**Product:** a floor-mounted six-axis industrial robot arm with a tool that handles castings and trays

**Who needs it, and why**
- Finishing shops unload castings by hand from machines that stand in a ring. One arm should serve the whole ring, set castings down and fetch empty trays.

**Volume and cost**
- 300 a year.
- Works cost: about €28,000 with the tool, without the control cabinet.
- Tooling for the whole arm: at most €120,000.

**Reach and load**
- Reach: 2.4 m from the turning axis to the wrist centre.
- Payload: 30 kg at the tool flange, tool included, held at full reach without time limit.
- Castings up to 8 kg; flat, closed trays up to 5 kg. Allow for twice gravity.

**Motion**
- The base turns through at least a full circle.
- Base, shoulder and elbow: 90°/s or more. Wrist axes: 220°/s or more.
- Repeatability: ±0.1 mm.
- If the controls fail at full swing, the base, shoulder and elbow must still stop mechanically.

**Size and mass**
- Floor space for the base and its connection boxes: 900 x 800 mm.
- Mass with tool and hoses: at most 850 kg. A fork truck with forks up to 150 x 60 mm must be able to move it.

**Surroundings**
- Metal dust and splashing coolant: IP64 for the body, IP65 for the wrist.
- Power, signals and air must reach the tool in every position.

**Must fit**
- Tool flange: ISO 9409-1-100-6-M8.
- Supply: 400 V three-phase from a separate cabinet, 24 V, and air at 6 bar.

**Open**
- Processes and suppliers.

**Design reasoning**

**What full reach asks of the shoulder**

The hardest case is the arm stretched out level. The payload alone gives 30 x 9.81 x 2.25 m = 662 Nm at the shoulder. With the arm's own weight I estimate 3,040 Nm to hold, and 2,900 Nm more to reach full speed in half a second. The elbow holds about 1,070 Nm. The axes are A1 (base) to A6 (flange).

**1. Dividing up 2.4 m**

A2 stands 350 mm out from A1 and the link arm is 850 mm long. The forearm is 1,220 mm long and offset 145 mm, so it spans 1,229 mm. The sum is 2,429 mm.

The link arm stands on one side. A forked one would need a second bearing and two aligned cheeks at each end. The reducers' own bearings carry the overhang instead.

Up to the A4 reducer, the forearm is a 735 mm housing, a 400 mm extension and a wrist root. Of the two long ones, only the housing has faces on many sides, so it stays short.

**2. A shoulder without a counterbalance**

- The main motor gives 22 Nm at standstill. At ratio 140 and 80% efficiency that is 2,464 Nm, too little for A2.
- Ratio 185 gives 3,256 Nm. On the estimate that holds the arm without a balancing spring, but 7% to spare is too little to show it.
- At peak it gives 7,696 Nm against the 5,940 Nm estimated. At 102°/s the motor turns at 3,145 rpm.
- A1 and A3 use the same motor, which serves the cost aim. At A3 the reducer limits the rated torque to 1,568 Nm.

All six reducers are bought cycloidal units with preloaded output bearings, chosen for low play.

**3. Wrist motors behind the elbow**

Three 6 kg motors at the wrist centre would load A2 with 18 x 9.81 x 2.08 = 367 Nm. Behind the elbow they add about 67 Nm. The difference would lift the holding torque to about 3,340 Nm, above A2's rating. So they sit at the back and drive through three concentric shafts: A6 directly, A4 and A5 by toothed belts.

The price is long shafts. Unsupported over 1.2 m, the 15.9 mm A6 shaft would whirl near 1,300 rpm, and it must run at 3,270. Ball-bearing steadies at mid-span halve the free length, which lifts the limit fourfold, to about 5,200 rpm. Their O-rings yield and lower it somewhat, so the whirl is to be tested.

| Axis | Rated / peak, Nm | Speed |
|---|---|---|
| A4 | 259 / 713 | 260°/s |
| A5 | 256 / 704 | 245°/s |
| A6 | 195 / 537 | 322°/s |

With its centre 0.3 m beyond the flange, the payload asks 30 x 9.81 x 0.47 = 138 Nm of A5.

In the fork, bevel pairs turn the drive across. Spur gears of 70, 86 and 70 teeth carry it along the far cheek. They run at 18 m/s, so they are case hardened and oiled. Lip seals keep that oil out of the forearm and off the belts.

**4. Iron below, aluminium above**

Base and column are ductile iron: their weight does not load A2. The castings beyond A2 are A356-T6. In iron, the extension alone would weigh about 10 kg more. At 1.42 m that is 140 Nm, about two thirds of A2's spare torque.

At 300 a year, and with the tooling limit, these parts are sand cast. Permanent moulds for so many cored shapes would have to be paid off over few parts. Sand casting asks for 1.2 to 1.5° of draft on most walls, cores that can be held and cleaned out, and about 3 mm of stock on most machined faces. Lids, hatches and brackets are laser cut, with no press tools.

**5. Stopping a base that turns more than a circle**

A1 turns ±185°. A fixed block would stop it short of a full circle, so a dog on the column drags a slider along a track to either end. The slider is an aluminium tube between two steel blocks.

- A full swing carries an estimated 1.75 kJ, and the motor may still push with 5,824 Nm / 0.27 m = 21.6 kN.
- If the tube folds at 55 kN, it stops the arm in 1,750 / (55 - 21.6) = 52 mm. There are 108 mm of free tube.
- It is then renewed.

A2, A3 and A5 turn less than a circle and meet fixed stops.

**6. Cables across the turning joints**

The harness crosses A1 in one 48 mm conduit. It lies in a ring inside the base, which keeps the loop within the footprint. A steel liner keeps it off the cast wall, and an acetal tray carries its upper run.

Across A2, 1,080 mm of conduit end in a ball fitting that tilts with the link arm. The harness then runs inside the link arm. A second conduit brings air and field bus to valves on the elbow, so one hose with short lines goes on to the tool. Earth leads bridge A1, A2 and A3.

**7. One tool for castings and trays**

- A 1,000 N gripper presses 500 N on each side. At friction 0.2 it holds 200 N; an 8 kg casting at twice gravity needs 157 N. So that no casting is dropped, the grip should be double the need, 2 x 157 / 0.2 = 1,570 N. The short-stroke gripper has the same body and piston, but its jaws move 6 mm each instead of 12. That gives 1,000 x 12 / 6 = 2,000 N, which holds 400 N, and adds no weight. The price is that the jaws open only 12 mm in all, so the fingers must be made to suit the casting's width.
- A 90 mm suction cup lifts trays. At 0.6 bar, its 80 mm lip opening gives about 300 N against 98 N.
- The cup rides on an 80 mm slide, so it can be drawn up when the jaws work. The slide's rated 120 N bears the tray and 0.7 kg of moving parts at twice gravity, 112 N. That is too close to trust to air, so the cell's program runs the slide out before each lift, and trays are carried on its end stop.

**How each family is made**

- Base, column, links, connection boxes: sand cast and machined.
- Lids, hatches, motor plate, slides, brackets: laser cut, bent where needed.
- Drive shafts: sawn from drawn stock, ends ground.
- Sleeves, trunnions, pulleys, flange: turned; seal lands on the wrist's turned parts hardened and ground.
- Spur gears: hobbed and case hardened, bores ground, flanks superfinished.
- Gear cover, stop dog and blocks, tool plates: milled.
- Fork pockets: sawn tube and plate, welded.
- Bought: motors with brakes and resolvers, reducers, bevel gears, bearings, belts, seals, valves, gripper, slide and cup.

**Order of assembly and service**

1. Fit the loop clamp, tray, liner and stop slider in the base; bolt on the A1 reducer.
2. Fit the stop dog and conduit elbow under the column, lay in the A1 cable loop, then lower the column.
3. Fit the A2 reducer, the A1 and A2 motors, and the link arm.
4. Build the arm housing with the A3 drive and mount it.
5. Build and shim the wrist on a bench. Bolt on the extension, then the wrist.
6. Push the shafts in from behind and lay the belts on. Fit the motor plate, then the motors.
7. Fit boxes, the rest of the harness, fork pockets, valves and tool. Fill with oil and master each axis.

Wrist motors come off from behind without opening the wrist. Plugged windows give access to the belts.

**Check against the brief**

- Reach 2.4 m: met, 2,429 mm.
- 30 kg held at full reach: not shown yet. The estimate is 3,040 of 3,256 Nm. With the load's centre 0.3 m beyond the flange it is about 3,130 Nm, which leaves 4%. To be worked out from weighed parts and tested with the motor hot; if it falls short, A2 needs a stronger motor or a higher ratio.
- Castings: met by calculation, as the jaws hold 400 N against 157 N. Friction is to be tested.
- Trays: met by calculation with the slide run out, as its air force has only 7% to spare. Friction, sealing and the slide are to be tested.
- Full circle: met, 370°.
- Speeds: to be tested under load; the drives are laid out for 102°/s at the slowest main axis and 245°/s at the slowest wrist axis.
- Repeatability: to be tested.
- Mechanical stops: fitted on the base; missed on shoulder and elbow, whose rubber buffers are too weak. At peak torque the motor alone presses a buffer with 7,696 / 0.22 = 35 kN at the shoulder and, with no control to spare the reducer, 52 x 145 x 0.8 / 0.162 = 37 kN at the elbow. At the shoulder the arm's weight adds up to 3,040 / 0.22 = 14 kN, and a full swing 2,900 Nm x 0.45 rad = 1.3 kJ, far more than 30 mm of rubber can take. Crush tubes must replace the buffers on both axes, at the cost of some travel. They must be stronger than A1's, whose 55 kN would leave only 6 kN to stop the shoulder; their force and length, and whether the lugs bear them, are to be worked out. The tubes' folding force and A5's buffers are to be tested. A4 and A6 have only software limits.
- Footprint: met, about 770 x 680 mm of the 900 x 800 mm allowed.
- Mass: met on estimate, 727 of 850 kg; to be weighed.
- Forks: those of 150 x 60 mm fit, as the pockets are 216 x 89 mm inside; lifting is to be tested.
- IP64 and IP65: to be tested.
- Tool flange: met, with six M8 threads on a 100 mm circle, a 63 mm pilot and an 8 mm dowel hole.
- Supplies: met, with 400 V motors, 24 V brakes and valves, and a gripper rated at 6 bar.
- Lines to the tool in every position: missed toward the ends of A4 and A6, where the free hose would wrap round the wrist. The model still lets both turn ±350°. Before release, either the lines need another route or a rotary feedthrough, or the buyer must be asked whether the controller may narrow these two axes while the hose is fitted; how far is to be found on the first arm.
- Cost and tooling: not costed; both must be worked out against €28,000 and €120,000 before release. Shared motors, sand castings and laser-cut sheet serve them.

Weak spots that stay open:
- A2 has little spare holding torque, to be settled as said above.
- The spur gears' flanks are not ground after hardening, so they need backlash. Its share of the ±0.1 mm is to be worked out.
- The column's A2 flange and thick places in the arm housing and extension may hold shrinkage voids. The first castings are to be radiographed there, and feeders or chills added where voids show.

The model that follows still has rubber buffers at shoulder and elbow; it can't be released until they are replaced, the tool's lines are settled and the costs are worked out.

design.py (build123d, millimetres) builds the pieces and their assembly, and ends with product, the parts list, where each made piece names the folder of its shop programs. Its other words: bodies: what moves as one, the first standing still; joins: how the copies of a body hold; joints: a tree, each at 0 in the pose drawn; couples: gears, screws, belts and cables; followers: pushed along until they touch; cables: drawn only; order: each copy with the way it comes from, and how far; show: about six seconds of the product at work; stands: false if it is held, hung or bolted down; mounted: what a wall, door or bench holds; pushed: stays until it is moved on; yearly: how many are made in a year; spec: the ratings, loads, sizes and flows of such a product; drives: what moves each axis; tools: tool points with their payload. Part 1 of 6:

FILE: design.py
"""Six-axis industrial robot, 30 kg at 2.4 m, with its dress pack and a tool for castings and trays.

Each link is drawn with X forward along it, Y toward the motor side and Z up.
"""

import functools
import math
from bisect import bisect
from collections import namedtuple
from itertools import accumulate

from build123d import *


# ---- Axes
A2_OUT, A2_HIGH = 350, 815
LINK_LENGTH = 850
A4_OFFSET = 145
EXTENSION = 400
FOREARM = 820 + EXTENSION
HAND_LENGTH = 170
POSE = {"A1": -69, "A2": -109, "A3": 128, "A4": 0, "A5": 71, "A6": 0}
RANGE = {"A1": (-185, 185), "A2": (-135, 35), "A3": (-120, 158), "A4": (-350, 350), "A5": (-119, 119), "A6": (-350, 350)}
SPEED = {"A1": 128, "A2": 102, "A3": 128, "A4": 260, "A5": 245, "A6": 322}
RATIO = {"A1": 140, "A2": 185, "A3": 145, "A4": 81, "A5": 80, "A6": 61}
MASTERING = {"A2": -90, "A3": 90}  # where the zero marks meet; those of the other axes meet at 0
MARK_AT = {"A1": -110, "A2": -37.5, "A3": 180, "A4": -36, "A5": -90, "A6": -90}  # round each axis
NOTCH = 6

# ---- Shop sizes
DRAFT = 1.5
STOCK = 3
LEAD_IN = 0.5
PLAY, WIDE_PLAY = 0.04, 0.15  # off the diameter of a turned pilot, and of a large milled one
TIGHT = 0.01  # interference of a k5 bearing seat
PITCH = {3: 0.5, 4: 0.7, 5: 0.8, 6: 1, 8: 1.25, 10: 1.5, 12: 1.75, 16: 2}
CLEAR = {3: 3.4, 4: 4.5, 5: 5.5, 6: 6.6, 8: 9, 10: 11, 12: 13.5, 16: 17.5, 20: 22}
HEAD = {3: (5.5, 2.5), 4: (7, 3), 5: (8.5, 4), 6: (10, 5), 8: (13, 6), 10: (16, 8), 12: (18, 10), 16: (24, 14)}  # ISO 4762: head, key
CENTRE = [(0, 0)]
THIN, STOUT = 3.04, 4.76  # sheet
O_RING_GROOVE = {1.5: (1.25, 2), 2.5: (2, 3.15)}  # ISO 3601-2, by cord: depth, width
OIL_PLUGS = {16: (1.5, 12, 22, 5), 10: (1, 8, 14, 4)}  # DIN 3852-11 form E, by thread: pitch, length, the collar's diameter and height
SPOT_FACE = 2


def polar(r, angle):
    return r * math.cos(math.radians(angle)), r * math.sin(math.radians(angle))


def circle_of(count, r, start=0):
    return [polar(r, start + 360 * k / count) for k in range(count)]


def clusters(r, *angles):
    return [polar(r, third + a) for third in (0, 120, 240) for a in angles]


def grid(xs, ys):
    return [(x, y) for x in xs for y in ys]


def across_x(x, way=1, y=0, z=0):
    return Plane((x, y, z), (0, 1, 0), (way, 0, 0))


def across_y(y, way=1, x=0, z=0):
    return Plane((x, y, z), (1, 0, 0), (0, way, 0))


def across_z(z, way=1, x=0, y=0):
    return Plane((x, y, z), (1, 0, 0), (0, 0, way))


def carried(frame, plane):
    return Plane(frame * plane.location)


# ---- Two-stage cycloidal reducers: radii, then lengths from the flange's seat
Reducer = namedtuple("Reducer", "flange neck pilot bore carrier hole pinion posts spigot pilot_length flange_length length gear bolt bolts output kg")
MAIN_GEAR = Reducer(172, 160, 142, 134, 122, 27, 20, 88, 40, 40, 22, 82, 12, 10, circle_of(24, 161, 7.5), {12: circle_of(16, 110, 11.25)}, 47)
A2_GEAR = MAIN_GEAR._replace(neck=152, pinion=16, bolts=circle_of(24, 161))
A3_GEAR = Reducer(130, 120, 106, 100, 91, 27, 16, 68, 40, 30, 20, 70, 12, 8, circle_of(16, 121, 11.25), {12: circle_of(12, 78, 15)}, 22)
A4_GEAR = Reducer(97, 80, 78, 73, 67, 32, 30.5, 56, 0, 50, 14, 17, 12, 6, circle_of(20, 89, 9), {8: clusters(56, -22, 0, 22)}, 7)
A5_GEAR = Reducer(80, 71, 64, 60, 54, 12.5, 11, 40, 0, 12, 37, 47, 7, 5, circle_of(24, 74, 7.5), {8: clusters(44, -29, 0, 29), 6: clusters(29, -15, 15)}, 6)
A6_GEAR = Reducer(73, 66, 58, 54, 48, 12.5, 11, 36, 16, 12, 22, 36, 7, 5, circle_of(16, 67, 11.25), {8: circle_of(8, 22)}, 4)
OUTPUT_DOWEL, DOWEL_DEPTH = [(56, 0)], 14  # shut in between two blind holes
DIAMOND_LAND, DIAMOND_FLANK, DIAMOND_PLAY = 2.5, 30, 0.03  # the pilot centres each link, so its dowel is a diamond pin that only clocks it
FLANGE_PIN, FLANGE_PIN_DEPTH = [(38, 0)], 10  # between the A6 carrier and the tool flange, whose bolt circle is too small to drive it alone
GEAR_RATING = {"A1": 3136, "A2": 3724, "A3": 1568, "A4": 400, "A5": 410, "A6": 245}  # Nm; each bears 2.5 times that in starting and stopping
A2_ZERO_PIN, A4_ZERO_PIN = [polar(163, MARK_AT["A2"])], [polar(87, MARK_AT["A4"])]

# ---- Servo motors with brake and resolver; rated is the torque at standstill
Motor = namedtuple("Motor", "side corner flange body cover pilot bolt circle shaft shaft_length bearing rated peak kg")
MAIN_MOTOR = Motor(192, 122, 14, 225, 55, 180, 12, 215, 32, 58, (35, 72, 17), 22, 52, 25)
WRIST_MOTOR = Motor(96, 60, 10, 160, 36, 80, 6, 100, 19, 40, (20, 42, 12), 4, 11, 6)
A4_MOTOR = WRIST_MOTOR._replace(shaft_length=66)  # reaches through the farther pulley

# ---- Base
BASE_SIDE, BASE_WIDE, BASE_SOLE, BASE_FOOT, BASE_TOP, BASE_RADIUS = 640, 680, 6, 28, 454, 316
A1_FACE = 460
A1_SEAT = A1_FACE - MAIN_GEAR.length
BOX_FACE, BOX_FLANK, BOX_ROOF, BOX_HIGH, BOX_APART = -328, 262, 275, 170, 118
BOX_WIDE, BOX_TALL, BOX_DEEP, LID = 224, 170, 84, 4.76
GASKET, GASKET_SET, BOX_GASKET, BOX_GASKET_SET = 1.5, 1.2, 3, 2.4
BOX_BOLTS = grid((-80, 80), (-55, 55))
LID_BOLTS = grid((-102, 102), (-75, 75))
BOARD_WIDE, BOARD_TALL, BOARD_LIFT, BOARD_ASIDE = 130, 90, 20, 22
BOX_INLET, BOX_FLOOR, GLAND = [(-70, 0)], 7, 50  # EN 62444, M50 x 1.5
BOARD_BOLTS, RESOLVER_PLUGS, DATA_PLUG_X = grid((-60, 60), (-40, 40)), grid([-34], range(-25, 26, 10)), 52
EARTH_STUDS = grid([-30], (-62, 62))
DRAIN_HIGH, RING_FLOOR = 62, 22
FLOOR_BOLTS = grid((-270, 270), (-BOX_FLANK - 33, BOX_FLANK + 33))  # M20, with room for washer and socket beside the boxes' housing

# ---- The harness crosses A1 in one conduit. Its lower run rolls on the floor of the base, its upper run slides on a tray, and a liner keeps its bend off the cast wall
LOOP_CONDUIT, LOOP_BORE = 48, 44  # polyurethane, with a wire spiral
LOOP_CLAMP_AT, LOOP_CLAMP, LOOP_CLAMP_BOLTS = (250, 246), (86, 30, 66), grid((-33, 33), [0])  # DIN 3015-1, group 6
TRAY, TRAY_TOP, TRAY_THICK = (235, 185, 65, 108), 350, 12  # radius, middle, half angle, width
TRAY_BOLT_RADIUS, TRAY_LUGS = 200, (135, 185, 235)
LINER_RADIUS, LINER_ENDS, LINER_THICK, LINER_TALL = 293, (-85, 115), 0.76, 380
LINER_SCREWS, LINER_SCREW_HIGH = (-72, 0, 72), 395

# ---- A1's trailing stop: a dog that is keyed into the column drags a slider along a greased track in the base, up to either end of it. The slider is a tube
# between two blocks. The tube folds at 55 kN, so it takes the 1.75 kJ of a full swing at reach, with the motor still driving, in 52 mm; it is then renewed
STOP_RADIUS, TRACK_WIDE, TRACK_CORNER = 270, 46, 5.5
TRACK_UNDER, TRACK_FLOOR, TRACK_RIM = 406, 417, 450
CRUSH_TUBE, CRUSH_AT, CRUSH_SEAT = (31.75, 3.96, 120), 264, 6  # diameter, wall, length
BLOCK_WIDE, BLOCK_TALL = 45, 38
DOG_BLADE, DOG_FOOT, DOG_TOP = (20, 426), (40, 458), 466  # width, underside
DOG_HALF, SLIDER_HALF, TRACK_END = 9, 17, 9  # degrees
DOG_BOLTS = [polar(STOP_RADIUS, angle) for angle in (-5.5, 0, 5.5)]
STOP_TRAVEL = RANGE["A1"][1] + 1 - 180 + DOG_HALF + SLIDER_HALF
TRACK_HALF = STOP_TRAVEL + SLIDER_HALF

# ---- Column
PLATE_RADIUS, PLATE_TOP, PLATE_DRAFT = 332, 484, 1.2
DRUM, DRUM_MOUTH, IRON_WALL = 190, 158, 12
COLUMN_FLOOR, A1_MOTOR_FACE = 480, 495
MOTOR_FACE = 35  # A2 and A3
A2_SEAT = -122
POCKET_FACE = 245
POCKET_X, POCKET_Z = -30, 610
POCKET_BOLTS = grid((-80, 80), (-35, 35))
BUFFER_LENGTH = 30
CLAMP_BOLTS = [(-25, 0), (25, 0)]
BOOT_HOLE = 50  # the harness is drawn through with its plugs on

# ---- Link arm: along it, half width, outer face, inner face
LINK_FOOT = A2_SEAT - MAIN_GEAR.length
A3_SEAT = -100
LINK_HEAD = A3_SEAT - A3_GEAR.length
LINK_PARTING, LINK_WALL, LINK_FLANGE = -270, 14, 30
LINK_ROWS = [(-170, 170, -422, -218), (40, 166, -426, -218), (130, 146, -432, -215), (220, 133, -430, -209), (350, 125, -414, -198),
             (520, 117, -386, -184), (680, 114, -362, -177), (800, 122, -346, -177), (975, 125, -340, -177)]
LINK_FULLNESS = (9, 4)
LINK_BOSSES = (160, 116)
RIB_TOP, RIB_ENDS, RIB_HOLES = 184, (-138, -74), (-136, -82)  # the rib round the foot
LINK_CLAMPS = [across_y(y, -1, x, -40) for x, y in ((225, -438), (650, -378))]
LINK_HATCHES = {"foot": (0, -408, 134), "head": (LINK_LENGTH, -326, 102)}  # along it, seat, radius
INLET_PAD = Rot(0, -97, 0) * Pos(0, LINK_PARTING, 172) * Rot(0, 8, 0)  # under the foot, for the conduit's ball fitting
LINK_INLET, INLET_BOLTS = Plane(INLET_PAD * Rot(DRAFT, 0, 0) * Pos(0, -52)), grid([0], (-44, 44))

# ---- Arm housing and forearm
ARM_RADIUS, ARM_FRONT, ARM_BACK, ARM_PADS = 105, 370, -365, 258
CASE_NEAR, CASE_FAR = 245, -158
MOTOR_PLATE, LANTERN = 7.94, 52  # the A6 motor's tail clears the shoulder drum by 10 as the elbow straightens
BELT_TAKE_UP = 3  # each way
BELT_SPAN = {"A4": 184, "A5": -104}  # HTD 592-8M and 432-8M
BELT_AT = {"A4": -336, "A5": -362}
PULLEY_TEETH, PULLEY_D, PULLEY_WIDE, PULLEY_FLANGE = 28, 69.9, 22, 76
A3_MOTOR_TURN = 30
PLATE_BOLTS = grid((-143, -40, 60, 145, 230), (-74, 74))
PLATE_DOWELS = grid((-90, 190), [78])  # a round pin and a diamond pin
ARM_INLET, ARM_INLET_WALL, ARM_CONDUIT, ARM_OPENING, ARM_OPENING_ENDS = (270, 82), 29, (235, 84), 66, [(0, 0), (-16, 16)]
EXTENSION_FLANGE, EXTENSION_PILOT = 20, 150
EXTENSION_BOLTS = circle_of(20, 94, 9)
REAR_BEARING = -300
REAR_WALL = REAR_BEARING - STOCK
RETAINER_D, RETAINER_BOLTS = 112, circle_of(3, 49, 90)  # the screws lie between and beside the belts' runs

# ---- Wrist, from the wrist centre
WRIST_LENGTH = FOREARM - ARM_FRONT - EXTENSION
FORK_ROOT, FORK_RADIUS, THROAT = -332, 82, -132
A4_SEAT = FORK_ROOT - A4_GEAR.length
ROOT_LENGTH = WRIST_LENGTH + A4_SEAT
INPUT_BEARINGS = {"rear": 8 - ROOT_LENGTH, "front": 3}  # of the A4 input gear, in the seal plate and in the carrier, from the reducer's seat
WRIST_BOLTS = [spot for spot in A4_GEAR.bolts if abs(spot[0]) < 45]  # these reach the extension, clear of the cheeks
ROOT_BOLTS = [spot for spot in A4_GEAR.bolts if spot not in WRIST_BOLTS]
A5_SEAT, SWIVEL_FAR, A6_SEAT = 57, -50, 101
NEAR_CHEEK = (A5_SEAT + A5_GEAR.length, 117, 122)  # inside, recess, outside
FAR_CHEEK = (SWIVEL_FAR - 2, -79, -86, -104, -130)  # boss, inside, floor, seam, cover
CAP_FACE = 95
SMALL_BUFFER = (30, 20)
SPUR_MODULE, SPUR_TEETH, IDLER_TEETH, SPUR_WIDE = 1.5, 70, 86, 10
IDLER_X = -SPUR_MODULE * (SPUR_TEETH + IDLER_TEETH) / 2
CROSS_X = 2 * IDLER_X
BACKLASH = 0.1
CHEEK_OUTLINE = [(0, 0, 69), (IDLER_X, 0, 79), (CROSS_X, 0, 69), (IDLER_X, 0, 79)]
COVER_BOLTS = [(IDLER_X + way * x, side * z) for x, z in ((171, 31), (64, 60)) for way in (-1, 1) for side in (-1, 1)]
COVER_DOWELS = grid((CROSS_X, 0), [63])
TRUNNION_BOLTS = circle_of(4, 33, 45)
CAP_BOLTS = circle_of(3, 38)
ISO_BOLTS, ISO_DOWEL, ISO_PILOT = circle_of(6, 50, 30), [(50, 0)], 63  # ISO 9409-1-100-6-M8

COLUMN = Rot(0, 0, -90)
BASE = COLUMN * Rot(0, 0, -POSE["A1"])
SHOULDER = Pos(A2_OUT, 0, A2_HIGH)
LINK = COLUMN * SHOULDER * Rot(0, POSE["A2"], 0)
ARM = LINK * Pos(LINK_LENGTH, 0, 0) * Rot(0, POSE["A3"], 0)
SHAFTS = ARM * Pos(0, 0, A4_OFFSET)
WRIST = SHAFTS * Pos(FOREARM, 0, 0)
HAND = WRIST * Rot(0, POSE["A5"], 0)
TOOL = HAND * Pos(HAND_LENGTH, 0, 0) * Rot(0, -90, 0)


# ======== Outlines and bodies

def wrap(circles, inset=0):
    """The face inside a band laid anticlockwise round circles (x, y, r); a negative radius is a hollow."""
    circles = [(Vector(x, y), r - inset) for x, y, r in circles]
    normals = [math.degrees(math.atan2((b - a).Y, (b - a).X) - math.acos((r - s) / (b - a).length))
               for (a, r), (b, s) in zip(circles, circles[1:] + circles[:1])]
    edges = []
    for k, (centre, r) in enumerate(circles):
        arrive, leave = normals[k - 1], normals[k]
        turn = (leave - arrive) % 360 if r > 0 else -((arrive - leave) % 360)
        after, s = circles[(k + 1) % len(circles)]
        edges.append(Edge.make_three_point_arc(*(centre + polar(r, arrive + turn * t) for t in (0, 0.5, 1))))
        edges.append(Edge.make_line(centre + polar(r, leave), after + polar(s, leave)))
    return Face(Wire(edges))


def corners(x0, x1, y0, y1, r):
    return [(x0 + r, y0 + r, r), (x1 - r, y0 + r, r), (x1 - r, y1 - r, r), (x0 + r, y1 - r, r)]


def sector(r, middle, half, width, corner=TRACK_CORNER):
    """The circles round a square-ended bar that is bent about the origin."""
    outer, inner = r + width / 2, r - width / 2
    centres = [math.hypot(outer - corner, corner), math.hypot(inner + corner, corner)]
    end = lambda way: [(*polar(at, middle + way * (half - math.degrees(math.asin(corner / at)))), corner) for at in centres[::way]]
    return [(0, 0, outer), *end(1), (0, 0, -inner), *end(-1)]


def prism(circles, z0, z1, plane=Plane.XY, draft=0):
    with BuildPart(mode=Mode.PRIVATE) as body:
        extrude(wrap(circles), z1 - z0, dir=(0, 0, 1), taper=draft)
    return plane.offset(z0).location * body.part


def drafted(circles, far, near, draft=DRAFT):
    """A side outline (x, z, r) that narrows both ways from the parting at Y = 0."""
    with BuildPart(mode=Mode.PRIVATE) as body:
        if far:
            add(prism(circles, 0, -far, Plane.XZ, draft))
        if near:
            add(prism(circles, 0, near, Plane.XZ, draft).mirror(Plane.XZ))
    return body.part


def roofed(body, *ends, draft=PLATE_DRAFT):
    """Gives flat ends their draft from the parting; ends: planes whose origins lie in the parting and whose normals point out of the body."""
    for end in ends:
        for way in (1, -1):
            body = body.split(Plane(end.origin, z_dir=end.z_dir + (0, way * math.tan(math.radians(draft)), 0)), Keep.BOTTOM)
    return body


def lying(points, plane=Plane.XY):
    """A round body that is cast with its axis in the parting."""
    low, high = points[0][1], points[-1][1]
    return roofed(spun([(0, low), *points, (0, high)], plane), plane.offset(low + 0.1).reverse(), plane.offset(high - 0.1))


def spun(points, plane=Plane.XY):
    """A body of revolution about the plane's normal, from corners (r, z) or (r, z, radius)."""
    with BuildPart(mode=Mode.PRIVATE) as body:
        with BuildSketch(Plane.XZ) as half:
            Polygon(*[p[:2] for p in points], align=None)
            for r, z, radius in (p for p in points if len(p) == 3):
                fillet(half.vertices().sort_by_distance((r, z))[0], radius)
        revolve(axis=Axis.Z)
    return plane.location * body.part


def rod(d, z0, z1, plane=Plane.XY, bore=0, draft=0):
    return spun([(bore / 2, z0), (d / 2, z0), (d / 2 - abs(z1 - z0) * math.tan(math.radians(draft)), z1), (bore / 2, z1)], plane)


def bow(r, middle, half, width, z0, z1):
    """A round-ended bar that is bent about Z."""
    with BuildPart(mode=Mode.PRIVATE) as body:
        with BuildSketch(across_z(z0)):
            SlotArc(Edge.make_three_point_arc(*[polar(r, middle + a) for a in (-half, 0, half)]), width)
        extrude(amount=z1 - z0)
    return body.part


def block(x0, x1, y0, y1, z0, z1, edge=0):
    box = Solid.make_box(x1 - x0, y1 - y0, z1 - z0, Plane((x0, y0, z0)))
    return box.chamfer(edge, None, box.edges()) if edge else box


def section(x, half, low, high, mid, powers, slope, spans=24):
    """A full, rounded outline across X whose halves lean in from the parting at mid."""
    edges = []
    for tall, power in zip((high - mid, low - mid), powers):
        lean = min(slope * abs(tall), 0.6 * half)
        turns = [k * math.pi / 400 for k in range(401)]
        rise = [abs(math.sin(t)) ** (2 / power) if 0 < k < 400 else 0 for k, t in enumerate(turns)]
        fine = [Vector(x, mid + tall * r, (half - lean * r) * math.copysign(abs(math.cos(t)) ** (2 / power), math.cos(t))) for t, r in zip(turns, rise)]
        run = [0, *accumulate((b - a).length for a, b in zip(fine, fine[1:]))]
        spots = [(bisect(run, s := run[-1] * k / spans) - 1, s) for k in range(1, spans)]
        points = [fine[0], *(fine[i] + (fine[i + 1] - fine[i]) * ((s - run[i]) / (run[i + 1] - run[i])) for i, s in spots), fine[-1]]
        ways = [Vector(0, way * tall, -lean).normalized() * (run[-1] / spans) for way in (1, -1)]
        edges.append(Edge.make_spline(points, ways, parameters=list(range(spans + 1)), scale=False))
    return Wire(edges)


def barrel_end(row, way, mid):
    """Rows that close a loft with a half round about Y."""
    x, half, low, high = row
    return [(x + way * half * (1 - math.sqrt(1 - f * f)), half * f, *(mid + (y - mid) * (1 - 1.3 * (1 - f) ** 4) for y in (low, high)))
            for f in (0.12, 0.2, 0.3, 0.4, 0.5, 0.6, 0.7, 0.8, 0.87, 0.93, 0.97, 0.99, 1)][::way]


def even(rows, count=40):
    """Rows at even steps, on curves that pass through the given ones without overshoot."""
    steps = [math.hypot(b[0] - a[0], max(abs(v - u) for u, v in zip(a[1:], b[1:]))) for a, b in zip(rows, rows[1:])]
    rates = [[(v - u) / h for u, v in zip(a, b)] for a, b, h in zip(rows, rows[1:], steps)]
    slopes = [rates[0], *([2 * p * q / (p + q) if p * q > 0 else 0 for p, q in zip(a, b)] for a, b in zip(rates, rates[1:])), rates[-1]]
    out = []
    for i in range(count):
        s, k = i * sum(steps) / (count - 1), 0
        while k < len(steps) - 1 and s > steps[k]:
            s, k = s - steps[k], k + 1
        t, h = s / steps[k], steps[k]
        out.append([(1 + 2 * t) * (1 - t) ** 2 * a + t * (1 - t) ** 2 * h * p + t * t * (3 - 2 * t) * b + t * t * (t - 1) * h * q
                    for a, b, p, q in zip(rows[k], rows[k + 1], slopes[k], slopes[k + 1])])
    return out


def flowing(rows, mid, powers, wall=0):
    """A smooth link through rows (x, half width, low, high) with round ends; with wall, the room inside it."""
    rows = [(x + wall * ((k == 0) - (k == len(rows) - 1)), half - wall, low + wall, high - wall) for k, (x, half, low, high) in enumerate(rows)]
    rows = even(barrel_end(rows[0], 1, mid) + rows[1:-1] + barrel_end(rows[-1], -1, mid))
    near = [(rows[max(k - 1, 0)], rows[min(k + 1, len(rows) - 1)]) for k in range(len(rows))]
    steep = [min(math.hypot(1, (b[1] - a[1]) / (b[0] - a[0])), 4) for a, b in near]
    return Solid.make_loft([section(*row, mid, powers, math.tan(math.radians(DRAFT)) * s) for row, s in zip(rows, steep)])


def rim(builder, plane):
    """The edges that lie in a plane."""
    return [e for e in builder.edges() if all(abs(plane.to_local_coords(e @ t).Z) < 0.01 for t in (0, 0.3, 0.7, 1))]


# ======== Machined features. Each lies on a plane whose normal points out of the metal.

Cut = namedtuple("Cut", "kind plane spots d depth above cored pitch", defaults=[0])


def faced(plane, d, cored=0, above=6, spots=CENTRE):
    """A round flat, d across."""
    return Cut("face", plane, spots, d, 0, above, cored)


def skimmed(plane, x0, x1, y0, y1, above=6):
    """A flat that runs out on all sides."""
    return Cut("skim", plane, [(x0, y0), (x1, y1)], 0, 0, above, 0)


def spigot(plane, d, outside, above):
    """A flat that leaves a pilot standing in its middle."""
    return Cut("spigot", plane, CENTRE, outside, 0, above, d)


def back_faced(plane, d, outside, depth, width):
    """The far side of a flange, from the rim in to d."""
    return Cut("back", plane, CENTRE, outside, depth, width, d)


def seat(plane, d, depth, cored=0, spots=CENTRE):
    """An H7 bore with a lead-in."""
    return Cut("seat", plane, spots, d, depth, 0, cored)


def grooved(plane, bore, d, depth, width):
    """A retaining ring's groove in a bore, down to depth."""
    return Cut("groove", plane, CENTRE, d, depth, width, bore)


def trenched(plane, inside, outside, depth):
    """A seal's groove in a face."""
    return Cut("trench", plane, CENTRE, outside, depth, depth, inside)


def pocket(plane, d, depth, cored=0, above=0, spots=CENTRE):
    return Cut("pocket", plane, spots, d, depth, above, cored)


def slotted(plane, start, end, width, depth):
    return Cut("slot", plane, [start, end], width, depth, 0, 0)


def tracked(plane, r, middle, half, width, depth, cored=0):
    """A square-ended slot that is bent about the plane's normal; cored: how deep it is cast."""
    return Cut("track", plane, (r, middle, half), width, depth, 0, cored)


def notched(plane, r, angle):
    """A zero mark in a rim. A setting key drops into it and its fellow on the next link only when the axis stands at its mastering angle."""
    return slotted(plane, polar(r, angle), polar(r + 4, angle), NOTCH, NOTCH)


def drilled(plane, spots, d, depth, above=0):
    return Cut("drill", plane, spots, d, depth, above, 0)


def sunk(plane, spots, d, depth, above=0):
    """Counterbores and spot faces."""
    return Cut("sink", plane, spots, d, depth, above, 0)


def reamed(plane, spots, d, depth, beyond=1):
    """beyond: how much deeper the drill goes."""
    return Cut("ream", plane, spots, d, depth, 0, beyond)


def tapped(plane, spots, d, depth, above=0, pitch=None):
    return Cut("tap", plane, spots, d, depth, above, 0, pitch or PITCH[d])


def pilot_drill(cut):
    """Diameter and full depth of the drill that opens a hole."""
    if cut.kind == "tap":
        return round(cut.d - cut.pitch, 1), cut.depth + 2 * cut.pitch
    if cut.kind == "ream":
        return round(cut.d - (0.2 if cut.d <= 13 else 0.5), 1), cut.depth + cut.cored
    return cut.d, cut.depth


def cutters(cut):
    """What a feature takes away."""
    r, top = cut.d / 2, cut.above
    if cut.kind == "skim":
        (x0, y0), (x1, y1) = cut.spots
        return [cut.plane.location * block(x0, x1, y0, y1, 0, top)]
    if cut.kind == "spigot":
        return [rod(cut.d, 0, top, cut.plane, cut.cored)]
    if cut.kind == "back":
        return [rod(cut.d, -cut.depth - top, -cut.depth, cut.plane, cut.cored)]
    if cut.kind in ("groove", "trench"):
        return [rod(cut.d, -cut.depth, top - cut.depth, cut.plane, cut.cored * (cut.kind == "trench"))]
    if cut.kind == "slot":
        return [prism([(*end, r) for end in cut.spots], -cut.depth, 0, cut.plane)]
    if cut.kind == "track":
        return [prism(sector(*cut.spots, cut.d), -cut.depth, 0, cut.plane)]
    side = [(r + LEAD_IN, 0), (r, -LEAD_IN), (r, -cut.depth)] if cut.kind == "seat" else [(r, top), (r, -cut.depth)]
    floor = -cut.depth
    if cut.kind in ("drill", "ream", "tap"):
        d, depth = pilot_drill(cut)
        side += [(d / 2, -cut.depth), (d / 2, -depth)] * (cut.kind != "drill")
        floor = -depth - d / 2 / math.tan(math.radians(59))
    tool = spun([(0, top), *dict.fromkeys(side), (0, floor)])
    return [cut.plane.location * Pos(*spot) * tool for spot in cut.spots]


def machine(*cuts):
    """Takes the features off the part that is being built."""
    holes = ("drill", "ream", "tap")
    for stage in ([c for c in cuts if c.kind not in holes], [c for c in cuts if c.kind in holes]):
        if stage:
            add([tool for cut in stage for tool in cutters(cut)], mode=Mode.SUBTRACT)


def threads(cuts):
    return [{"male": False, "d": c.d, "pitch": c.pitch, "from": tuple(c.plane.from_local_coords((*spot, 0))), "to": tuple(c.plane.from_local_coords((*spot, -c.depth)))}
            for c in cuts if c.kind == "tap" for spot in c.spots]


# A turned piece along Z: where it starts, then (diameter, where that ends) outside and inside.
Turned = namedtuple("Turned", "start outside inside edge", defaults=((), LEAD_IN))


def contour(piece, inside=False):
    """The corners (r, z) of a turned piece's outside or bore, with every proud edge chamfered."""
    steps = (piece.inside or [(0, piece.outside[-1][1])]) if inside else piece.outside
    way, z, points = -1 if inside else 1, piece.start, []
    for k, (d, end) in enumerate(steps):
        proud = [d > 0 and (not 0 <= j < len(steps) or way * (d - steps[j][0]) > 2 * piece.edge) for j in (k - 1, k + 1)]
        r, c = d / 2, piece.edge
        ramp = k > 0 and abs(d - steps[k - 1][0]) < 0.1 < c
        points += [(r - way * c, z), (r, z + c)] if proud[0] else [(r, z + ramp)]
        points += [(r, end - c), (r - way * c, end)] if proud[1] else [(r, end)]
        z = end
    return points


def turned(piece, cuts=(), grooves=(), keyway=None):
    """grooves: (diameter, from, to) for rings; keyway: (width, height from the axis), right through the bore."""
    with BuildPart() as part:
        add(spun(contour(piece) + contour(piece, inside=True)[::-1]))
        for d, z0, z1 in grooves:
            add(rod(d + 8, z0, z1, bore=d), mode=Mode.SUBTRACT)
        if keyway:
            add(block(0, keyway[1], -keyway[0] / 2, keyway[0] / 2, piece.start, piece.outside[-1][1]), mode=Mode.SUBTRACT)
        machine(*cuts)
    return part.part


# A sheet piece in the flat: its outline of circles, holes (d, spots), and bends (angle, inside radius, straight length after).
# The first bend starts at x = 0.
Sheet = namedtuple("Sheet", "thick outline holes bends", defaults=((),))


def k_factor(thick, radius):
    return 0.38 if radius <= thick else 0.43 if radius <= 3 * thick else 0.5


def legs(thick, bends):
    """For each bend: where it starts and ends in the flat, and the frame of the leg that follows it."""
    x, frame, out = 0, Location(), []
    for angle, radius, straight in bends:
        end = x + math.radians(abs(angle)) * (radius + k_factor(thick, radius) * thick)
        lift = thick + radius if angle > 0 else -radius
        frame = frame * Pos(0, 0, lift) * Rot(0, -angle, 0) * Pos(0, 0, -lift)
        out.append((x, end, frame))
        x, frame = end + straight, frame * Pos(straight, 0, 0)
    return out


def blank(sheet):
    with BuildSketch(mode=Mode.PRIVATE) as flat:
        add(wrap(sheet.outline)) if len(sheet.outline) > 1 else Circle(sheet.outline[0][2])
        for d, spots in sheet.holes:
            with Locations(*spots):
                RectangleRounded(*d, mode=Mode.SUBTRACT) if isinstance(d, tuple) else Circle(d / 2, mode=Mode.SUBTRACT)
    return flat.sketch


def folded(sheet, cuts=()):
    t = sheet.thick
    flat = Solid.extrude(blank(sheet).face(), (0, 0, t))
    with BuildPart() as part:
        place, since = Location(), -2000
        for (angle, radius, _), (start, end, frame) in zip(sheet.bends, legs(t, sheet.bends)):
            leg = flat & block(since, start, -999, 999, -1, t + 1)
            hinge = Axis((start, 0, t + radius if angle > 0 else -radius), (0, -angle, 0))
            add([place * leg, place * Solid.revolve(leg.faces().sort_by(Axis.X)[-1], abs(angle), hinge)])
            place, since = frame * Pos(-end, 0, 0), end
        add(place * (flat & block(since, 2000, -999, 999, -1, t + 1)))
        machine(*cuts)
    return part.part


def casting(skin, rooms, cuts=()):
    with BuildPart() as part:
        add(skin)
        for room in rooms:
            add(room, mode=Mode.SUBTRACT)
        machine(*cuts)
    return part.part


def unit(solids, hollows=(), cuts=()):
    """A bought part, to its catalogue sizes."""
    with BuildPart() as part:
        for solid in solids:
            add(solid)
        for hollow in hollows:
            add(hollow, mode=Mode.SUBTRACT)
        machine(*cuts)
    return part.part


# ======== The castings' outer shapes, with their machining stock

def side_face(way, inset=0):
    """The column's flank, which spreads toward its foot and its back."""
    return Plane((A2_OUT, way * 116, A2_HIGH), z_dir=(0.16, way, 0.13)).offset(-inset)


def column_body(inset=0):
    with BuildPart(mode=Mode.PRIVATE) as body:
        outline = [(-300, 420, 40), (260, 420, 40), (A2_OUT, A2_HIGH, DRUM + 2), (-150, 830, -190), (-300, 560, 50)]
        add(drafted([(x, z, r - inset) for x, z, r in outline], -300, 300))
        for way in (1, -1):
            split(bisect_by=side_face(way, inset), keep=Keep.BOTTOM)
        flare = Solid.make_loft([Wire.make_circle(r - 1.3 * inset, across_z(z, x=x)) for x, z, r in ((-8, 470, 256), (350, 1030, 600))])
        add(flare, mode=Mode.INTERSECT)
        fillet([e for way in (1, -1) for e in rim(body, side_face(way, inset)) if e.center().Z > 475], 22 - inset)
    return body.part


STOP_FRAMES = [(SHOULDER * Rot(0, RANGE["A2"][1] + 1, 0), -1), (SHOULDER * Rot(0, RANGE["A2"][0] - 1, 0), 1)]
LUG_HALF = 45
LINK_LUGS = [(corners(180, 258, -LUG_HALF - 2, LUG_HALF + 2, 16), -152), (corners(660, 716, -24, 104, 16), -112)]  # the A2 and A3 stops


def stop_lug(way):
    """The side outline of a lug that carries an A2 buffer."""
    face = LUG_HALF + BUFFER_LENGTH
    return [(x, way * (face + z), 8) for x, z in ((170, 8), (240, 8), (240, 24), (116, 100))][::way]


@functools.cache
def column_skin():
    with BuildPart(mode=Mode.PRIVATE) as skin:
        add(drafted(corners(-400, 400, A1_FACE - 2, PLATE_TOP, 10), -350, 350, PLATE_DRAFT) & rod(2 * PLATE_RADIUS, 400, 500))
        add(drafted(corners(-200, 200, A1_FACE - 7, 478, 10), -200, 200, PLATE_DRAFT) & rod(260, 400, 500))
        add(column_body())
        fillet(skin.edges(Select.NEW), 8)
        add(spun([(0, 60), (DRUM - 2, 60), (DRUM - 4, STOCK - A2_SEAT, 8), (0, STOCK - A2_SEAT)], across_y(0, -1, A2_OUT, A2_HIGH)))
        for x in (-80, 80):
            add(drafted(corners(POCKET_X + x - 30, POCKET_X + x + 30, POCKET_Z - 62, POCKET_Z + 62, 14), -POCKET_FACE - STOCK, POCKET_FACE + STOCK))
        add(drafted(corners(POCKET_X + 88, POCKET_X + 109, COLUMN_FLOOR - 10, POCKET_Z, 8), 8 - POCKET_FACE, POCKET_FACE - 8))  # ribs under the front pads
        for frame, way in STOP_FRAMES:
            add(frame * prism(stop_lug(way), 80, 194, Plane.XZ))
    return skin.part


@functools.cache
def base_skin():
    with BuildPart(mode=Mode.PRIVATE) as skin:
        add(rod(2 * BASE_RADIUS, BASE_SOLE, BASE_TOP, draft=PLATE_DRAFT))
        add(prism(corners(BOX_FACE, -100, -BOX_FLANK, BOX_FLANK, 30), BASE_SOLE, BOX_ROOF, draft=DRAFT))
        fillet(skin.edges(Select.NEW), 6)
        half = BASE_SIDE / 2
        add(prism(corners(-half - 18, half, -BASE_WIDE / 2, BASE_WIDE / 2, 55), BASE_SOLE, BASE_FOOT, draft=DRAFT))
        add([rod(84, -BASE_SOLE, STOCK, across_z(0, -1, *spot), draft=10) for spot in FLOOR_BOLTS])
    return skin.part


@functools.cache
def link_skin():
    with BuildPart(mode=Mode.PRIVATE) as skin:
        tips = [across_x(LINK_ROWS[k][0] - 0.1 * way, way, LINK_PARTING) for k, way in ((0, -1), (-1, 1))]
        add(roofed(flowing(LINK_ROWS, LINK_PARTING, LINK_FULLNESS), *tips))
        for x, face, r in ((0, LINK_FOOT, LINK_BOSSES[0]), (LINK_LENGTH, LINK_HEAD, LINK_BOSSES[1])):
            add(rod(2 * r + 2, -255, face + STOCK, across_y(0, 1, x), draft=DRAFT))
            fillet(skin.edges(Select.NEW), 6)
        for x, face, r in LINK_HATCHES.values():
            add(rod(2 * r + 38, 285, STOCK - face, across_y(0, -1, x), draft=DRAFT))
        for pad in LINK_CLAMPS:
            add(prism(corners(-37, 37, -22, 22, 14), -40, STOCK, pad, DRAFT))
        add(INLET_PAD * drafted(corners(-41, 41, -34, 0, 2), -110, 0) & prism([(*INLET_BOLTS[0], 12), (20, 20, 30), (0, 90, 50), (-20, 20, 30)], -40, 5, LINK_INLET))
        for outline, top in LINK_LUGS:
            lug = prism([(x, -z, r) for x, z, r in outline][::-1], -250, top, across_y(0), DRAFT)
            add(lug.fillet(8, lug.faces().sort_by(Axis.Y)[-1].edges()))
            fillet(skin.edges(Select.NEW), 10)
        with BuildPart(mode=Mode.PRIVATE) as rib:
            with BuildSketch(across_y(LINK_PARTING, -1)):
                SlotArc(Edge.make_three_point_arc(*[polar(RIB_TOP - 20, a) for a in (RIB_ENDS[0], sum(RIB_ENDS) / 2, RIB_ENDS[1])]), 40)
            extrude(amount=16, both=True, taper=3)
            fillet([e for way in (1, -1) for e in rim(rib, across_y(LINK_PARTING + 16 * way))], 7)
        add(rib.part)
    return skin.part


BELLY = {0: [(0, 0, 168), (150, -68, 60), (318, 70, 30), (-110, 130, 30)],
         120: [(0, 0, 140), (150, -62, 28), (300, 106, 28), (-110, 110, 28)],
         -92: [(0, 0, 140), (140, -50, 40), (285, 90, 28), (-100, 110, 28)]}
BELT_CASE = [(-400, 70, 20), (-226, 86, 26), (-152, 196, 26), (-300, 218, 24), (-400, 222, 20)]

A3_STOPS = [Rot(0, -limit, 0) * Pos(-162, 0, face) * Rot(0, turn, 0)
            for limit, face, turn in ((RANGE["A3"][1] + 1, -19 - BUFFER_LENGTH, 0), (RANGE["A3"][0] - 1, 99 + BUFFER_LENGTH, 180))]


def belly(inset=0):
    """The arm housing round A3: widest at the parting, with steep flanks."""
    with BuildPart(mode=Mode.PRIVATE) as body:
        planes = {y: across_y(y - inset * (y > 0) + inset * (y < 0), -1) for y in sorted(BELLY)}
        loft([plane * wrap(BELLY[y], inset) for y, plane in planes.items()], ruled=True)
        fillet([e for y, plane in planes.items() if y for e in rim(body, plane)], 12 if inset == 0 else 5)
    return body.part


def equipment_pad(x, foot):
    return drafted(corners(x - 32, x + 32, foot, ARM_PADS + STOCK + 2, 8), -52, 88)


def inlet_boss():
    return rod(BOOT_HOLE + 14, ARM_RADIUS - ARM_INLET_WALL, ARM_RADIUS, across_y(0, -1, *ARM_INLET), draft=DRAFT)


def arm_tube():
    with BuildPart(mode=Mode.PRIVATE) as tube:
        add(lying([(66, -280), (ARM_RADIUS, -40, 400), (ARM_RADIUS, ARM_FRONT + STOCK + 2)], across_x(0, z=A4_OFFSET)))
        for x in (215, 20):
            add(equipment_pad(x, 180))
            fillet(tube.edges(Select.NEW), 8)
    return tube.part


@functools.cache
def arm_skin():
    with BuildPart(mode=Mode.PRIVATE) as skin:
        add(drafted(BELT_CASE, CASE_FAR, CASE_NEAR))
        fillet(rim(skin, across_y(CASE_NEAR)) + rim(skin, across_y(CASE_FAR)), 9)
        add(arm_tube())
        add(belly())
        fillet(skin.edges(Select.NEW), 10)
        flare = [(0, -4, 92), (40, -20, 88), (84, -62, 80), (112, -128, 72), (150, -156, 66), (200, -176, 60)]  # from the tube into the belt case
        loft([across_y(y, -1) * wrap([(-260, 160 - half, 8), (x - 40, 185 - half, 38), (x - 6, 103 + half, 38), (-260, 136 + half, 8)]) for y, x, half in flare])
        add(drafted([(50, -150, 40), (88, -200, 18), (120, -110, 30)], -22, 22))  # lashing eye
        fillet(skin.edges(Select.NEW), 12)
        add(equipment_pad(-250, 200))
        badge = drafted(corners(195, 322, 128, 196, 8), 0, ARM_RADIUS + 3)
        add(badge.fillet(3, rim(badge, across_y(ARM_RADIUS + 3))))
        add(rod(2 * A3_GEAR.flange + 8, 60, STOCK - A3_SEAT, across_y(0, -1), draft=DRAFT))
        add(inlet_boss())
        for stop in A3_STOPS:
            add(stop * drafted(corners(-27, 27, -40, 0, 6), -160, 0))
        add(spun([(0, MOTOR_FACE + STOCK), (126, MOTOR_FACE + STOCK), (129, 140), (0, 140)], across_y(0)), mode=Mode.SUBTRACT)
    return roofed(skin.part, across_x(ARM_BACK - 5.5, -1), draft=0.8)


def extension_skin():
    with BuildPart(mode=Mode.PRIVATE) as skin:
        add(lying([(ARM_RADIUS, -10), (ARM_RADIUS, EXTENSION_FLANGE + 4)]))
        add(lying([(85, 0), (85, EXTENSION_FLANGE + 1), (79, EXTENSION_FLANGE + 10, 12), (83, 230, 500), (96, 350, 100), (96, EXTENSION + 5)]))
    return skin.part


def root_skin():
    return lying([(A4_GEAR.flange, -10), (A4_GEAR.flange, ROOT_LENGTH + 5)])


FORK_GAP = [(THROAT + 20, FAR_CHEEK[1] + 20, 20), (120, FAR_CHEEK[1] + 10, 10), (120, NEAR_CHEEK[0] - 12, 10), (THROAT + 42, NEAR_CHEEK[0] - 44, 42)]


@functools.cache
def fork_blank():
    """The fork before the gap between its cheeks is cored out."""
    with BuildPart(mode=Mode.PRIVATE) as skin:
        add(drafted([(0, 0, 80), (-80, 0, 79), (-222, 190, -130), (CROSS_X - 8, 0, 59), (-222, -190, -130), (-80, 0, 79)], 0, NEAR_CHEEK[2] + 5))
        add(prism([(-330, 0, 10), (100, 0, 10), (100, NEAR_CHEEK[2] - 10, 10), (-88, NEAR_CHEEK[2] - 100, 100), (-184, CAP_FACE + 61, -60), (-330, CAP_FACE - 9, 10)], -100, 100), mode=Mode.INTERSECT)
        fillet([e for e in skin.edges() if min((e @ t).Y for t in (0, 1)) > 90 and (e.geom_type != GeomType.LINE or abs((e % 0).Z) < 0.9)], 7)
        add(lying([(FORK_RADIUS, FORK_ROOT - 5), (FORK_RADIUS, -190, 200), (74, -110)], across_x(0)))
        fillet(skin.edges(Select.NEW).filter_by(lambda e: e.center().Y > 1), 6)
        add(drafted([(x, z, r + 2.7) for x, z, r in CHEEK_OUTLINE], FAR_CHEEK[3] - STOCK, 0))
        fillet(skin.edges(Select.NEW).filter_by(lambda e: e.center().Y < -1), 10)
    return skin.part


def fork_gap():
    with BuildPart(mode=Mode.PRIVATE) as gap:
        add(prism(corners(-220, -90, -58, 60, 20), -110, 110))
        add(prism([(-240, -90, 10), (-165, -122, -60), (-60, -52, 10), (-60, 52, 10), (-165, 122, -60), (-240, 90, 10)], -70, 70, Plane.XZ), mode=Mode.SUBTRACT)
        add(prism(FORK_GAP, -110, 110))
        add(spun([(0, -90), (68, -90), (66, FAR_CHEEK[0] + 2, 6), (0, FAR_CHEEK[0] + 2)], across_y(0)), mode=Mode.SUBTRACT)
    return gap.part


@functools.cache
def swivel_skin():
    with BuildPart(mode=Mode.PRIVATE) as skin:
        add(lying([(74, 0), (79, 60, 200), (78, A6_SEAT + 4)], across_x(0)))
        add(drafted(corners(70, 99, -42, 42, 9), 0, 80))  # pad for a hose holder
        fillet(skin.edges(Select.NEW), 6)
        add(spun([(0, A5_SEAT + STOCK), (79, A5_SEAT + STOCK), (80, 100), (0, 100)], across_y(0)), mode=Mode.SUBTRACT)
        add(spun([(0, SWIVEL_FAR - STOCK), (69, SWIVEL_FAR - STOCK), (71, -100), (0, -100)], across_y(0)), mode=Mode.SUBTRACT)
        add(spun([(0, SWIVEL_FAR - STOCK), (68, SWIVEL_FAR - STOCK), (76, -10, 5), (84, -6, 3), (85, 0), (83.5, 44, 3), (81, 48, 3), (80.5, A5_SEAT + STOCK), (0, A5_SEAT + STOCK)], across_y(0)))
        fillet(skin.edges(Select.NEW).filter_by(lambda e: 0 < e.center().Y < A5_SEAT + 2), 4)
    return skin.part


# ======== The castings

def gear_seat(plane, gear, above=6):
    """Face, pilot bore and threads for a reducer's case."""
    return [faced(plane, 2 * gear.flange + 4, 2 * gear.pilot - 10, above), seat(plane, 2 * gear.pilot, gear.pilot_length + 2, 2 * gear.pilot - 12),
            tapped(plane, gear.bolts, gear.bolt, max(round(2.2 * gear.bolt), 15))]


def output_seat(plane, gear, d, through):
    """Face, pilot, dowel hole and bolt circle for a reducer's carrier."""
    return [faced(plane, d, above=9), seat(plane, 2 * gear.spigot, 6), drilled(plane, gear.output[12], CLEAR[12], through), reamed(plane, OUTPUT_DOWEL, 12, DOWEL_DEPTH, 0)]


def motor_seat(plane, through):
    m = MAIN_MOTOR
    return [faced(plane, 2 * m.corner + 6), seat(plane, m.pilot, 5), sunk(plane.offset(-5), CENTRE, 50, through), pocket(plane.offset(-5), 64, through, 50),
            tapped(plane, circle_of(4, m.circle / 2, 45), m.bolt, 20)]


def oil_hole(face, d, wall, spots=CENTRE):
    return tapped(face, spots, d, wall + 4, pitch=OIL_PLUGS[d][0])


def oil_port(face, d, wall, spots=CENTRE, above=SPOT_FACE + 2):
    """A plug's thread, and the spot face on which its collar seals."""
    return [sunk(face.offset(above), spots, OIL_PLUGS[d][2] + 2, above), oil_hole(face, d, wall, spots)]


def on_wall(angle, z):
    """Square to the base's outer wall."""
    return Plane(Rot(0, 0, angle) * Pos(BASE_RADIUS - (z - BASE_SOLE) * math.tan(math.radians(PLATE_DRAFT)), 0, z) * Rot(0, 90 - PLATE_DRAFT, 0))


BOX_PLANES = [carried(Pos(BOX_FACE, 0, BASE_SOLE) * Rot(0, DRAFT, 0), Plane((0, way * BOX_APART, BOX_HIGH), (0, way, 0), (-1, 0, 0))) for way in (1, -1)]
DRAIN_PLANE = carried(Pos(BOX_FACE, 0, BASE_SOLE) * Rot(0, DRAFT, 0), across_x(0, -1, 0, DRAIN_HIGH - BASE_SOLE))
EARTH_PLANE = across_z(BOX_ROOF - SPOT_FACE, 1, BOX_FACE + 30, 30 - BOX_FLANK)  # the bonding screw's spot face, kept free of paint
EARTH_SPOT, EARTH_BOSS = 18, (34, 28)
SUMP, SUMP_UNDER = 332, 320
A1_GAUGE = polar(301, MARK_AT["A1"])  # the cartridge's pin dips into a cone in the base's rim
LINER_PLANES = [on_wall(angle, LINER_SCREW_HIGH) for angle in LINER_SCREWS]
LOOP_CLAMP_PLANE = Plane(Rot(0, 0, LOOP_CLAMP_AT[1]) * Pos(LOOP_CLAMP_AT[0], 0, RING_FLOOR))
TRAY_SEAT, TRAY_BOLTS = across_z(TRAY_TOP - TRAY_THICK), [polar(TRAY_BOLT_RADIUS, angle) for angle in TRAY_LUGS]

BASE_CUTS = [
    faced(across_z(0, -1), 88, above=STOCK + 1, spots=FLOOR_BOLTS),
    slotted(across_z(BASE_SOLE, -1), *grid([BASE_SIDE / 2 + 4.5], (-52, 52)), 10, 13),  # takes off the gate
    faced(across_z(A1_SEAT), 2 * MAIN_GEAR.flange + 20, 2 * MAIN_GEAR.pilot - 10), *gear_seat(across_z(A1_SEAT), MAIN_GEAR)[1:],
    tracked(across_z(TRACK_RIM + 1), STOP_RADIUS, 180, TRACK_HALF, TRACK_WIDE, TRACK_RIM + 1 - TRACK_FLOOR, TRACK_RIM - TRACK_FLOOR - STOCK),
    sunk(EARTH_PLANE.offset(SPOT_FACE), CENTRE, EARTH_SPOT, SPOT_FACE),
]
BASE_DRAINS = drilled(across_z(BASE_SOLE, -1), circle_of(6, 222, 30), 8, 16)
BASE_JIG = [drilled(across_z(0, -1), FLOOR_BOLTS, CLEAR[20], BASE_FOOT + 1), reamed(across_z(BASE_SOLE, -1), grid([285], (-205, 205)), 20, BASE_FOOT),
            *[tapped(face, BOX_BOLTS, 6, 18) for face in BOX_PLANES], *[drilled(plane, CENTRE, CLEAR[8], IRON_WALL + 5, 1) for plane in LINER_PLANES],
            tapped(across_z(SUMP), CENTRE, 10, 15), oil_hole(DRAIN_PLANE, 16, 17), tapped(EARTH_PLANE, CENTRE, 8, 19),
            tapped(LOOP_CLAMP_PLANE, LOOP_CLAMP_BOLTS, 6, 19), tapped(TRAY_SEAT, TRAY_BOLTS, 6, 16), drilled(across_z(BASE_TOP), [A1_GAUGE], NOTCH, 0.5)]


@functools.cache
def base_rooms():
    """The ring in which the cable loop lies, and the hollow of the pedestal"""
    inside = [(BASE_RADIUS - IRON_WALL - (z - BASE_SOLE) * math.tan(math.radians(PLATE_DRAFT)), z) for z in (RING_FLOOR, BASE_TOP + 60)]
    hollow = spun([(0, -60), (183, -60), (185, BASE_SOLE), (166, SUMP_UNDER, 12), (0, SUMP_UNDER)])
    with BuildPart(mode=Mode.PRIVATE) as ring:
        add(prism(corners(BOX_FACE + 17, -120, -245, 245, 18), 23, 263))
        fillet(ring.edges().filter_by(Plane.XY), 6)
        add(rod(460, 0, 300), mode=Mode.SUBTRACT)
        add(rod(EARTH_BOSS[0], -EARTH_BOSS[1], 0, EARTH_PLANE), mode=Mode.SUBTRACT)  # for the bonding screw's thread
        add([rod(GLAND + 18, -24, 0, carried(face.location, across_z(0, 1, *BOX_INLET[0]))) for face in BOX_PLANES])
        add(spun([(197, RING_FLOOR, 10), (*inside[0], 10), inside[1], (0, inside[1][1]), (0, SUMP), (139, SUMP, 4), (139, A1_SEAT + STOCK), (176, A1_SEAT + STOCK), (177, 330)]))
        add([Rot(0, 0, angle) * rod(24, LINER_RADIUS, BASE_RADIUS, across_x(0, 1, z=LINER_SCREW_HIGH)) for angle in LINER_SCREWS], mode=Mode.SUBTRACT)  # the liner's seats
        add(rod(26, 170, 205, across_x(0, -1, z=DRAIN_HIGH)) - hollow)  # for the oil hose
        add([Rot(0, 0, angle) * prism(corners(168, TRAY[0] + 5, -11, 11, 6), -13, 0, TRAY_SEAT) for angle in TRAY_LUGS], mode=Mode.SUBTRACT)
        add(prism(sector(STOP_RADIUS + 3, 180, TRACK_HALF + TRACK_END, TRACK_WIDE + 20), TRACK_UNDER, TRACK_RIM), mode=Mode.SUBTRACT)
        add(prism(sector(STOP_RADIUS, 180, TRACK_HALF - 0.6, TRACK_WIDE - 2 * STOCK), TRACK_FLOOR + STOCK, TRACK_RIM + 1))
        add(prism(sector(STOP_RADIUS, 180, TRACK_HALF + 2 * TRACK_END, DOG_BLADE[0] + 6), DOG_BLADE[1] - 3, TRACK_RIM + 1))  # the dog passes through the track's ends
    return [ring.part, hollow]


def make_base():
    return casting(base_skin(), base_rooms(), [BASE_DRAINS, *BASE_CUTS, *BASE_JIG])


A1_MOTOR = carried(Rot(0, 0, 90), across_z(A1_MOTOR_FACE))
A2_MOTOR = across_y(MOTOR_FACE, 1, A2_OUT, A2_HIGH)
A2_CASE = across_y(A2_SEAT, -1, A2_OUT, A2_HIGH)
POCKET_PLANES = {way: across_y(way * POCKET_FACE, way, POCKET_X, POCKET_Z) for way in (1, -1)}
A2_BUFFERS = [carried(frame, across_z(way * (LUG_HALF + BUFFER_LENGTH), -way, 220, -170)) for frame, way in STOP_FRAMES]
PLATE_FAR = Pos(0, 0, PLATE_TOP) * Rot(PLATE_DRAFT, 0, 0)
LUG_SLOPE = math.degrees(math.atan2(100 - 24, 240 - 116))
COLUMN_CLAMP = Plane(STOP_FRAMES[0][0] * Pos(240, -118, -LUG_HALF - BUFFER_LENGTH - 24) * Rot(0, 180 - LUG_SLOPE, 0) * Pos(70, 0, 8) * Rot(0, 0, 90))
PLATE_CLAMP = Plane(PLATE_FAR * Pos(*polar(313, 190)) * Rot(0, 0, 100))
A2_OIL, A3_OIL = grid([0], (-140, 140)), grid([0], (-104, 104))  # filler and drain, beside the motor
COLUMN_GAUGE = Plane(PLATE_FAR * Pos(*A1_GAUGE))
A1_VENT = across_z(A1_MOTOR_FACE, 1, 111)  # open while A1's measure of oil is pumped in from below, or drained
A1_VENT_WAY = Plane(Pos(72, 0, A1_MOTOR_FACE - 5) * Rot(0, -65, 0))  # from under the motor's pilot down to the vent
RATING_PLATE_AT = Plane(side_face(1).intersect(Axis((124, 0, 538), (0, 1, 0))), side_face(1).z_dir.cross(Vector(0, 0, 1)), side_face(1).z_dir)
HARNESS_HOLE, A2_LEAD_HOLE = (-209, 0), (125, 650)
PLATE_UNDERSIDE, ELBOW_SEAT = across_z(A1_FACE - 3, -1), COLUMN_FLOOR - 9
SUPPLY_HOLE = Plane(Pos(34, 0, 535) * Rot(0, 0, 212) * Pos(298, 0, 0) * Rot(0, 90, 0))
CONDUIT_HOLE = Plane(Pos(34, 0, 535) * Rot(0, 0, 222.5) * Pos(297, 0, 0) * Rot(0, 98, 0))  # far enough from the link arm for the conduit to follow A2
COLUMN_STUDS = [polar(113, 90 + angle) for angle in (-22.5, 22.5)]  # earth, beside the A1 motor
NOSE_SCREW = Plane((361, -48, 563), z_dir=(8, -1, -10))
COLUMN_CUTS = [
    *output_seat(across_z(A1_FACE, -1), MAIN_GEAR, 330, 40),
    pocket(PLATE_UNDERSIDE, GLAND + 14, ELBOW_SEAT - PLATE_UNDERSIDE.origin.Z, spots=[HARNESS_HOLE]), pocket(across_z(ELBOW_SEAT, -1, *HARNESS_HOLE), GLAND + 0.5, 11),
    tracked(PLATE_UNDERSIDE, STOP_RADIUS, 0, DOG_HALF + 0.02, DOG_FOOT[0] + 0.2, DOG_TOP - PLATE_UNDERSIDE.origin.Z), tapped(across_z(DOG_TOP, -1), DOG_BOLTS, 8, 12),
    *motor_seat(A1_MOTOR, 26), sunk(A1_MOTOR, MAIN_GEAR.output[12], 20, 13),
    *gear_seat(A2_CASE, A2_GEAR, 36),
    *motor_seat(A2_MOTOR, 30), *oil_port(A2_MOTOR, 16, 17, A2_OIL, 6),
    *[cut for pads in POCKET_PLANES.values() for cut in (skimmed(pads, -120, 120, -66, 66), tapped(pads, POCKET_BOLTS, 16, 26))],
    sunk(across_y(180, 1, *A2_LEAD_HOLE), CENTRE, 32, 26),
]
PLATE_HOLES = drilled(PLATE_UNDERSIDE, [polar(318, a) for a in (-170, -75, 75, 135)], 8, 30)  # hold it on the router, then take cable ties
COLUMN_JIG = [*[tapped(plane, CENTRE, 10, 16) for plane in A2_BUFFERS], tapped(COLUMN_GAUGE, CENTRE, 8, 22),
              drilled(A1_VENT_WAY, CENTRE, 6, 42, 7), oil_hole(A1_VENT, 10, 17), tapped(A1_MOTOR, COLUMN_STUDS, 5, 9),
              *[tapped(plane, CLAMP_BOLTS, 5, 11) for plane in (COLUMN_CLAMP, PLATE_CLAMP)], drilled(SUPPLY_HOLE, CENTRE, 32, 24), drilled(CONDUIT_HOLE, CENTRE, BOOT_HOLE, 18),
              tapped(NOSE_SCREW, CENTRE, 5, 14, 1), tapped(across_z(A2_HIGH + DRUM, 1, A2_OUT, 56), CENTRE, 12, 18, 1), tapped(across_z(POCKET_Z + 56, 1, POCKET_X - 94, 224), CENTRE, 8, 8, 1)]  # spare fixings
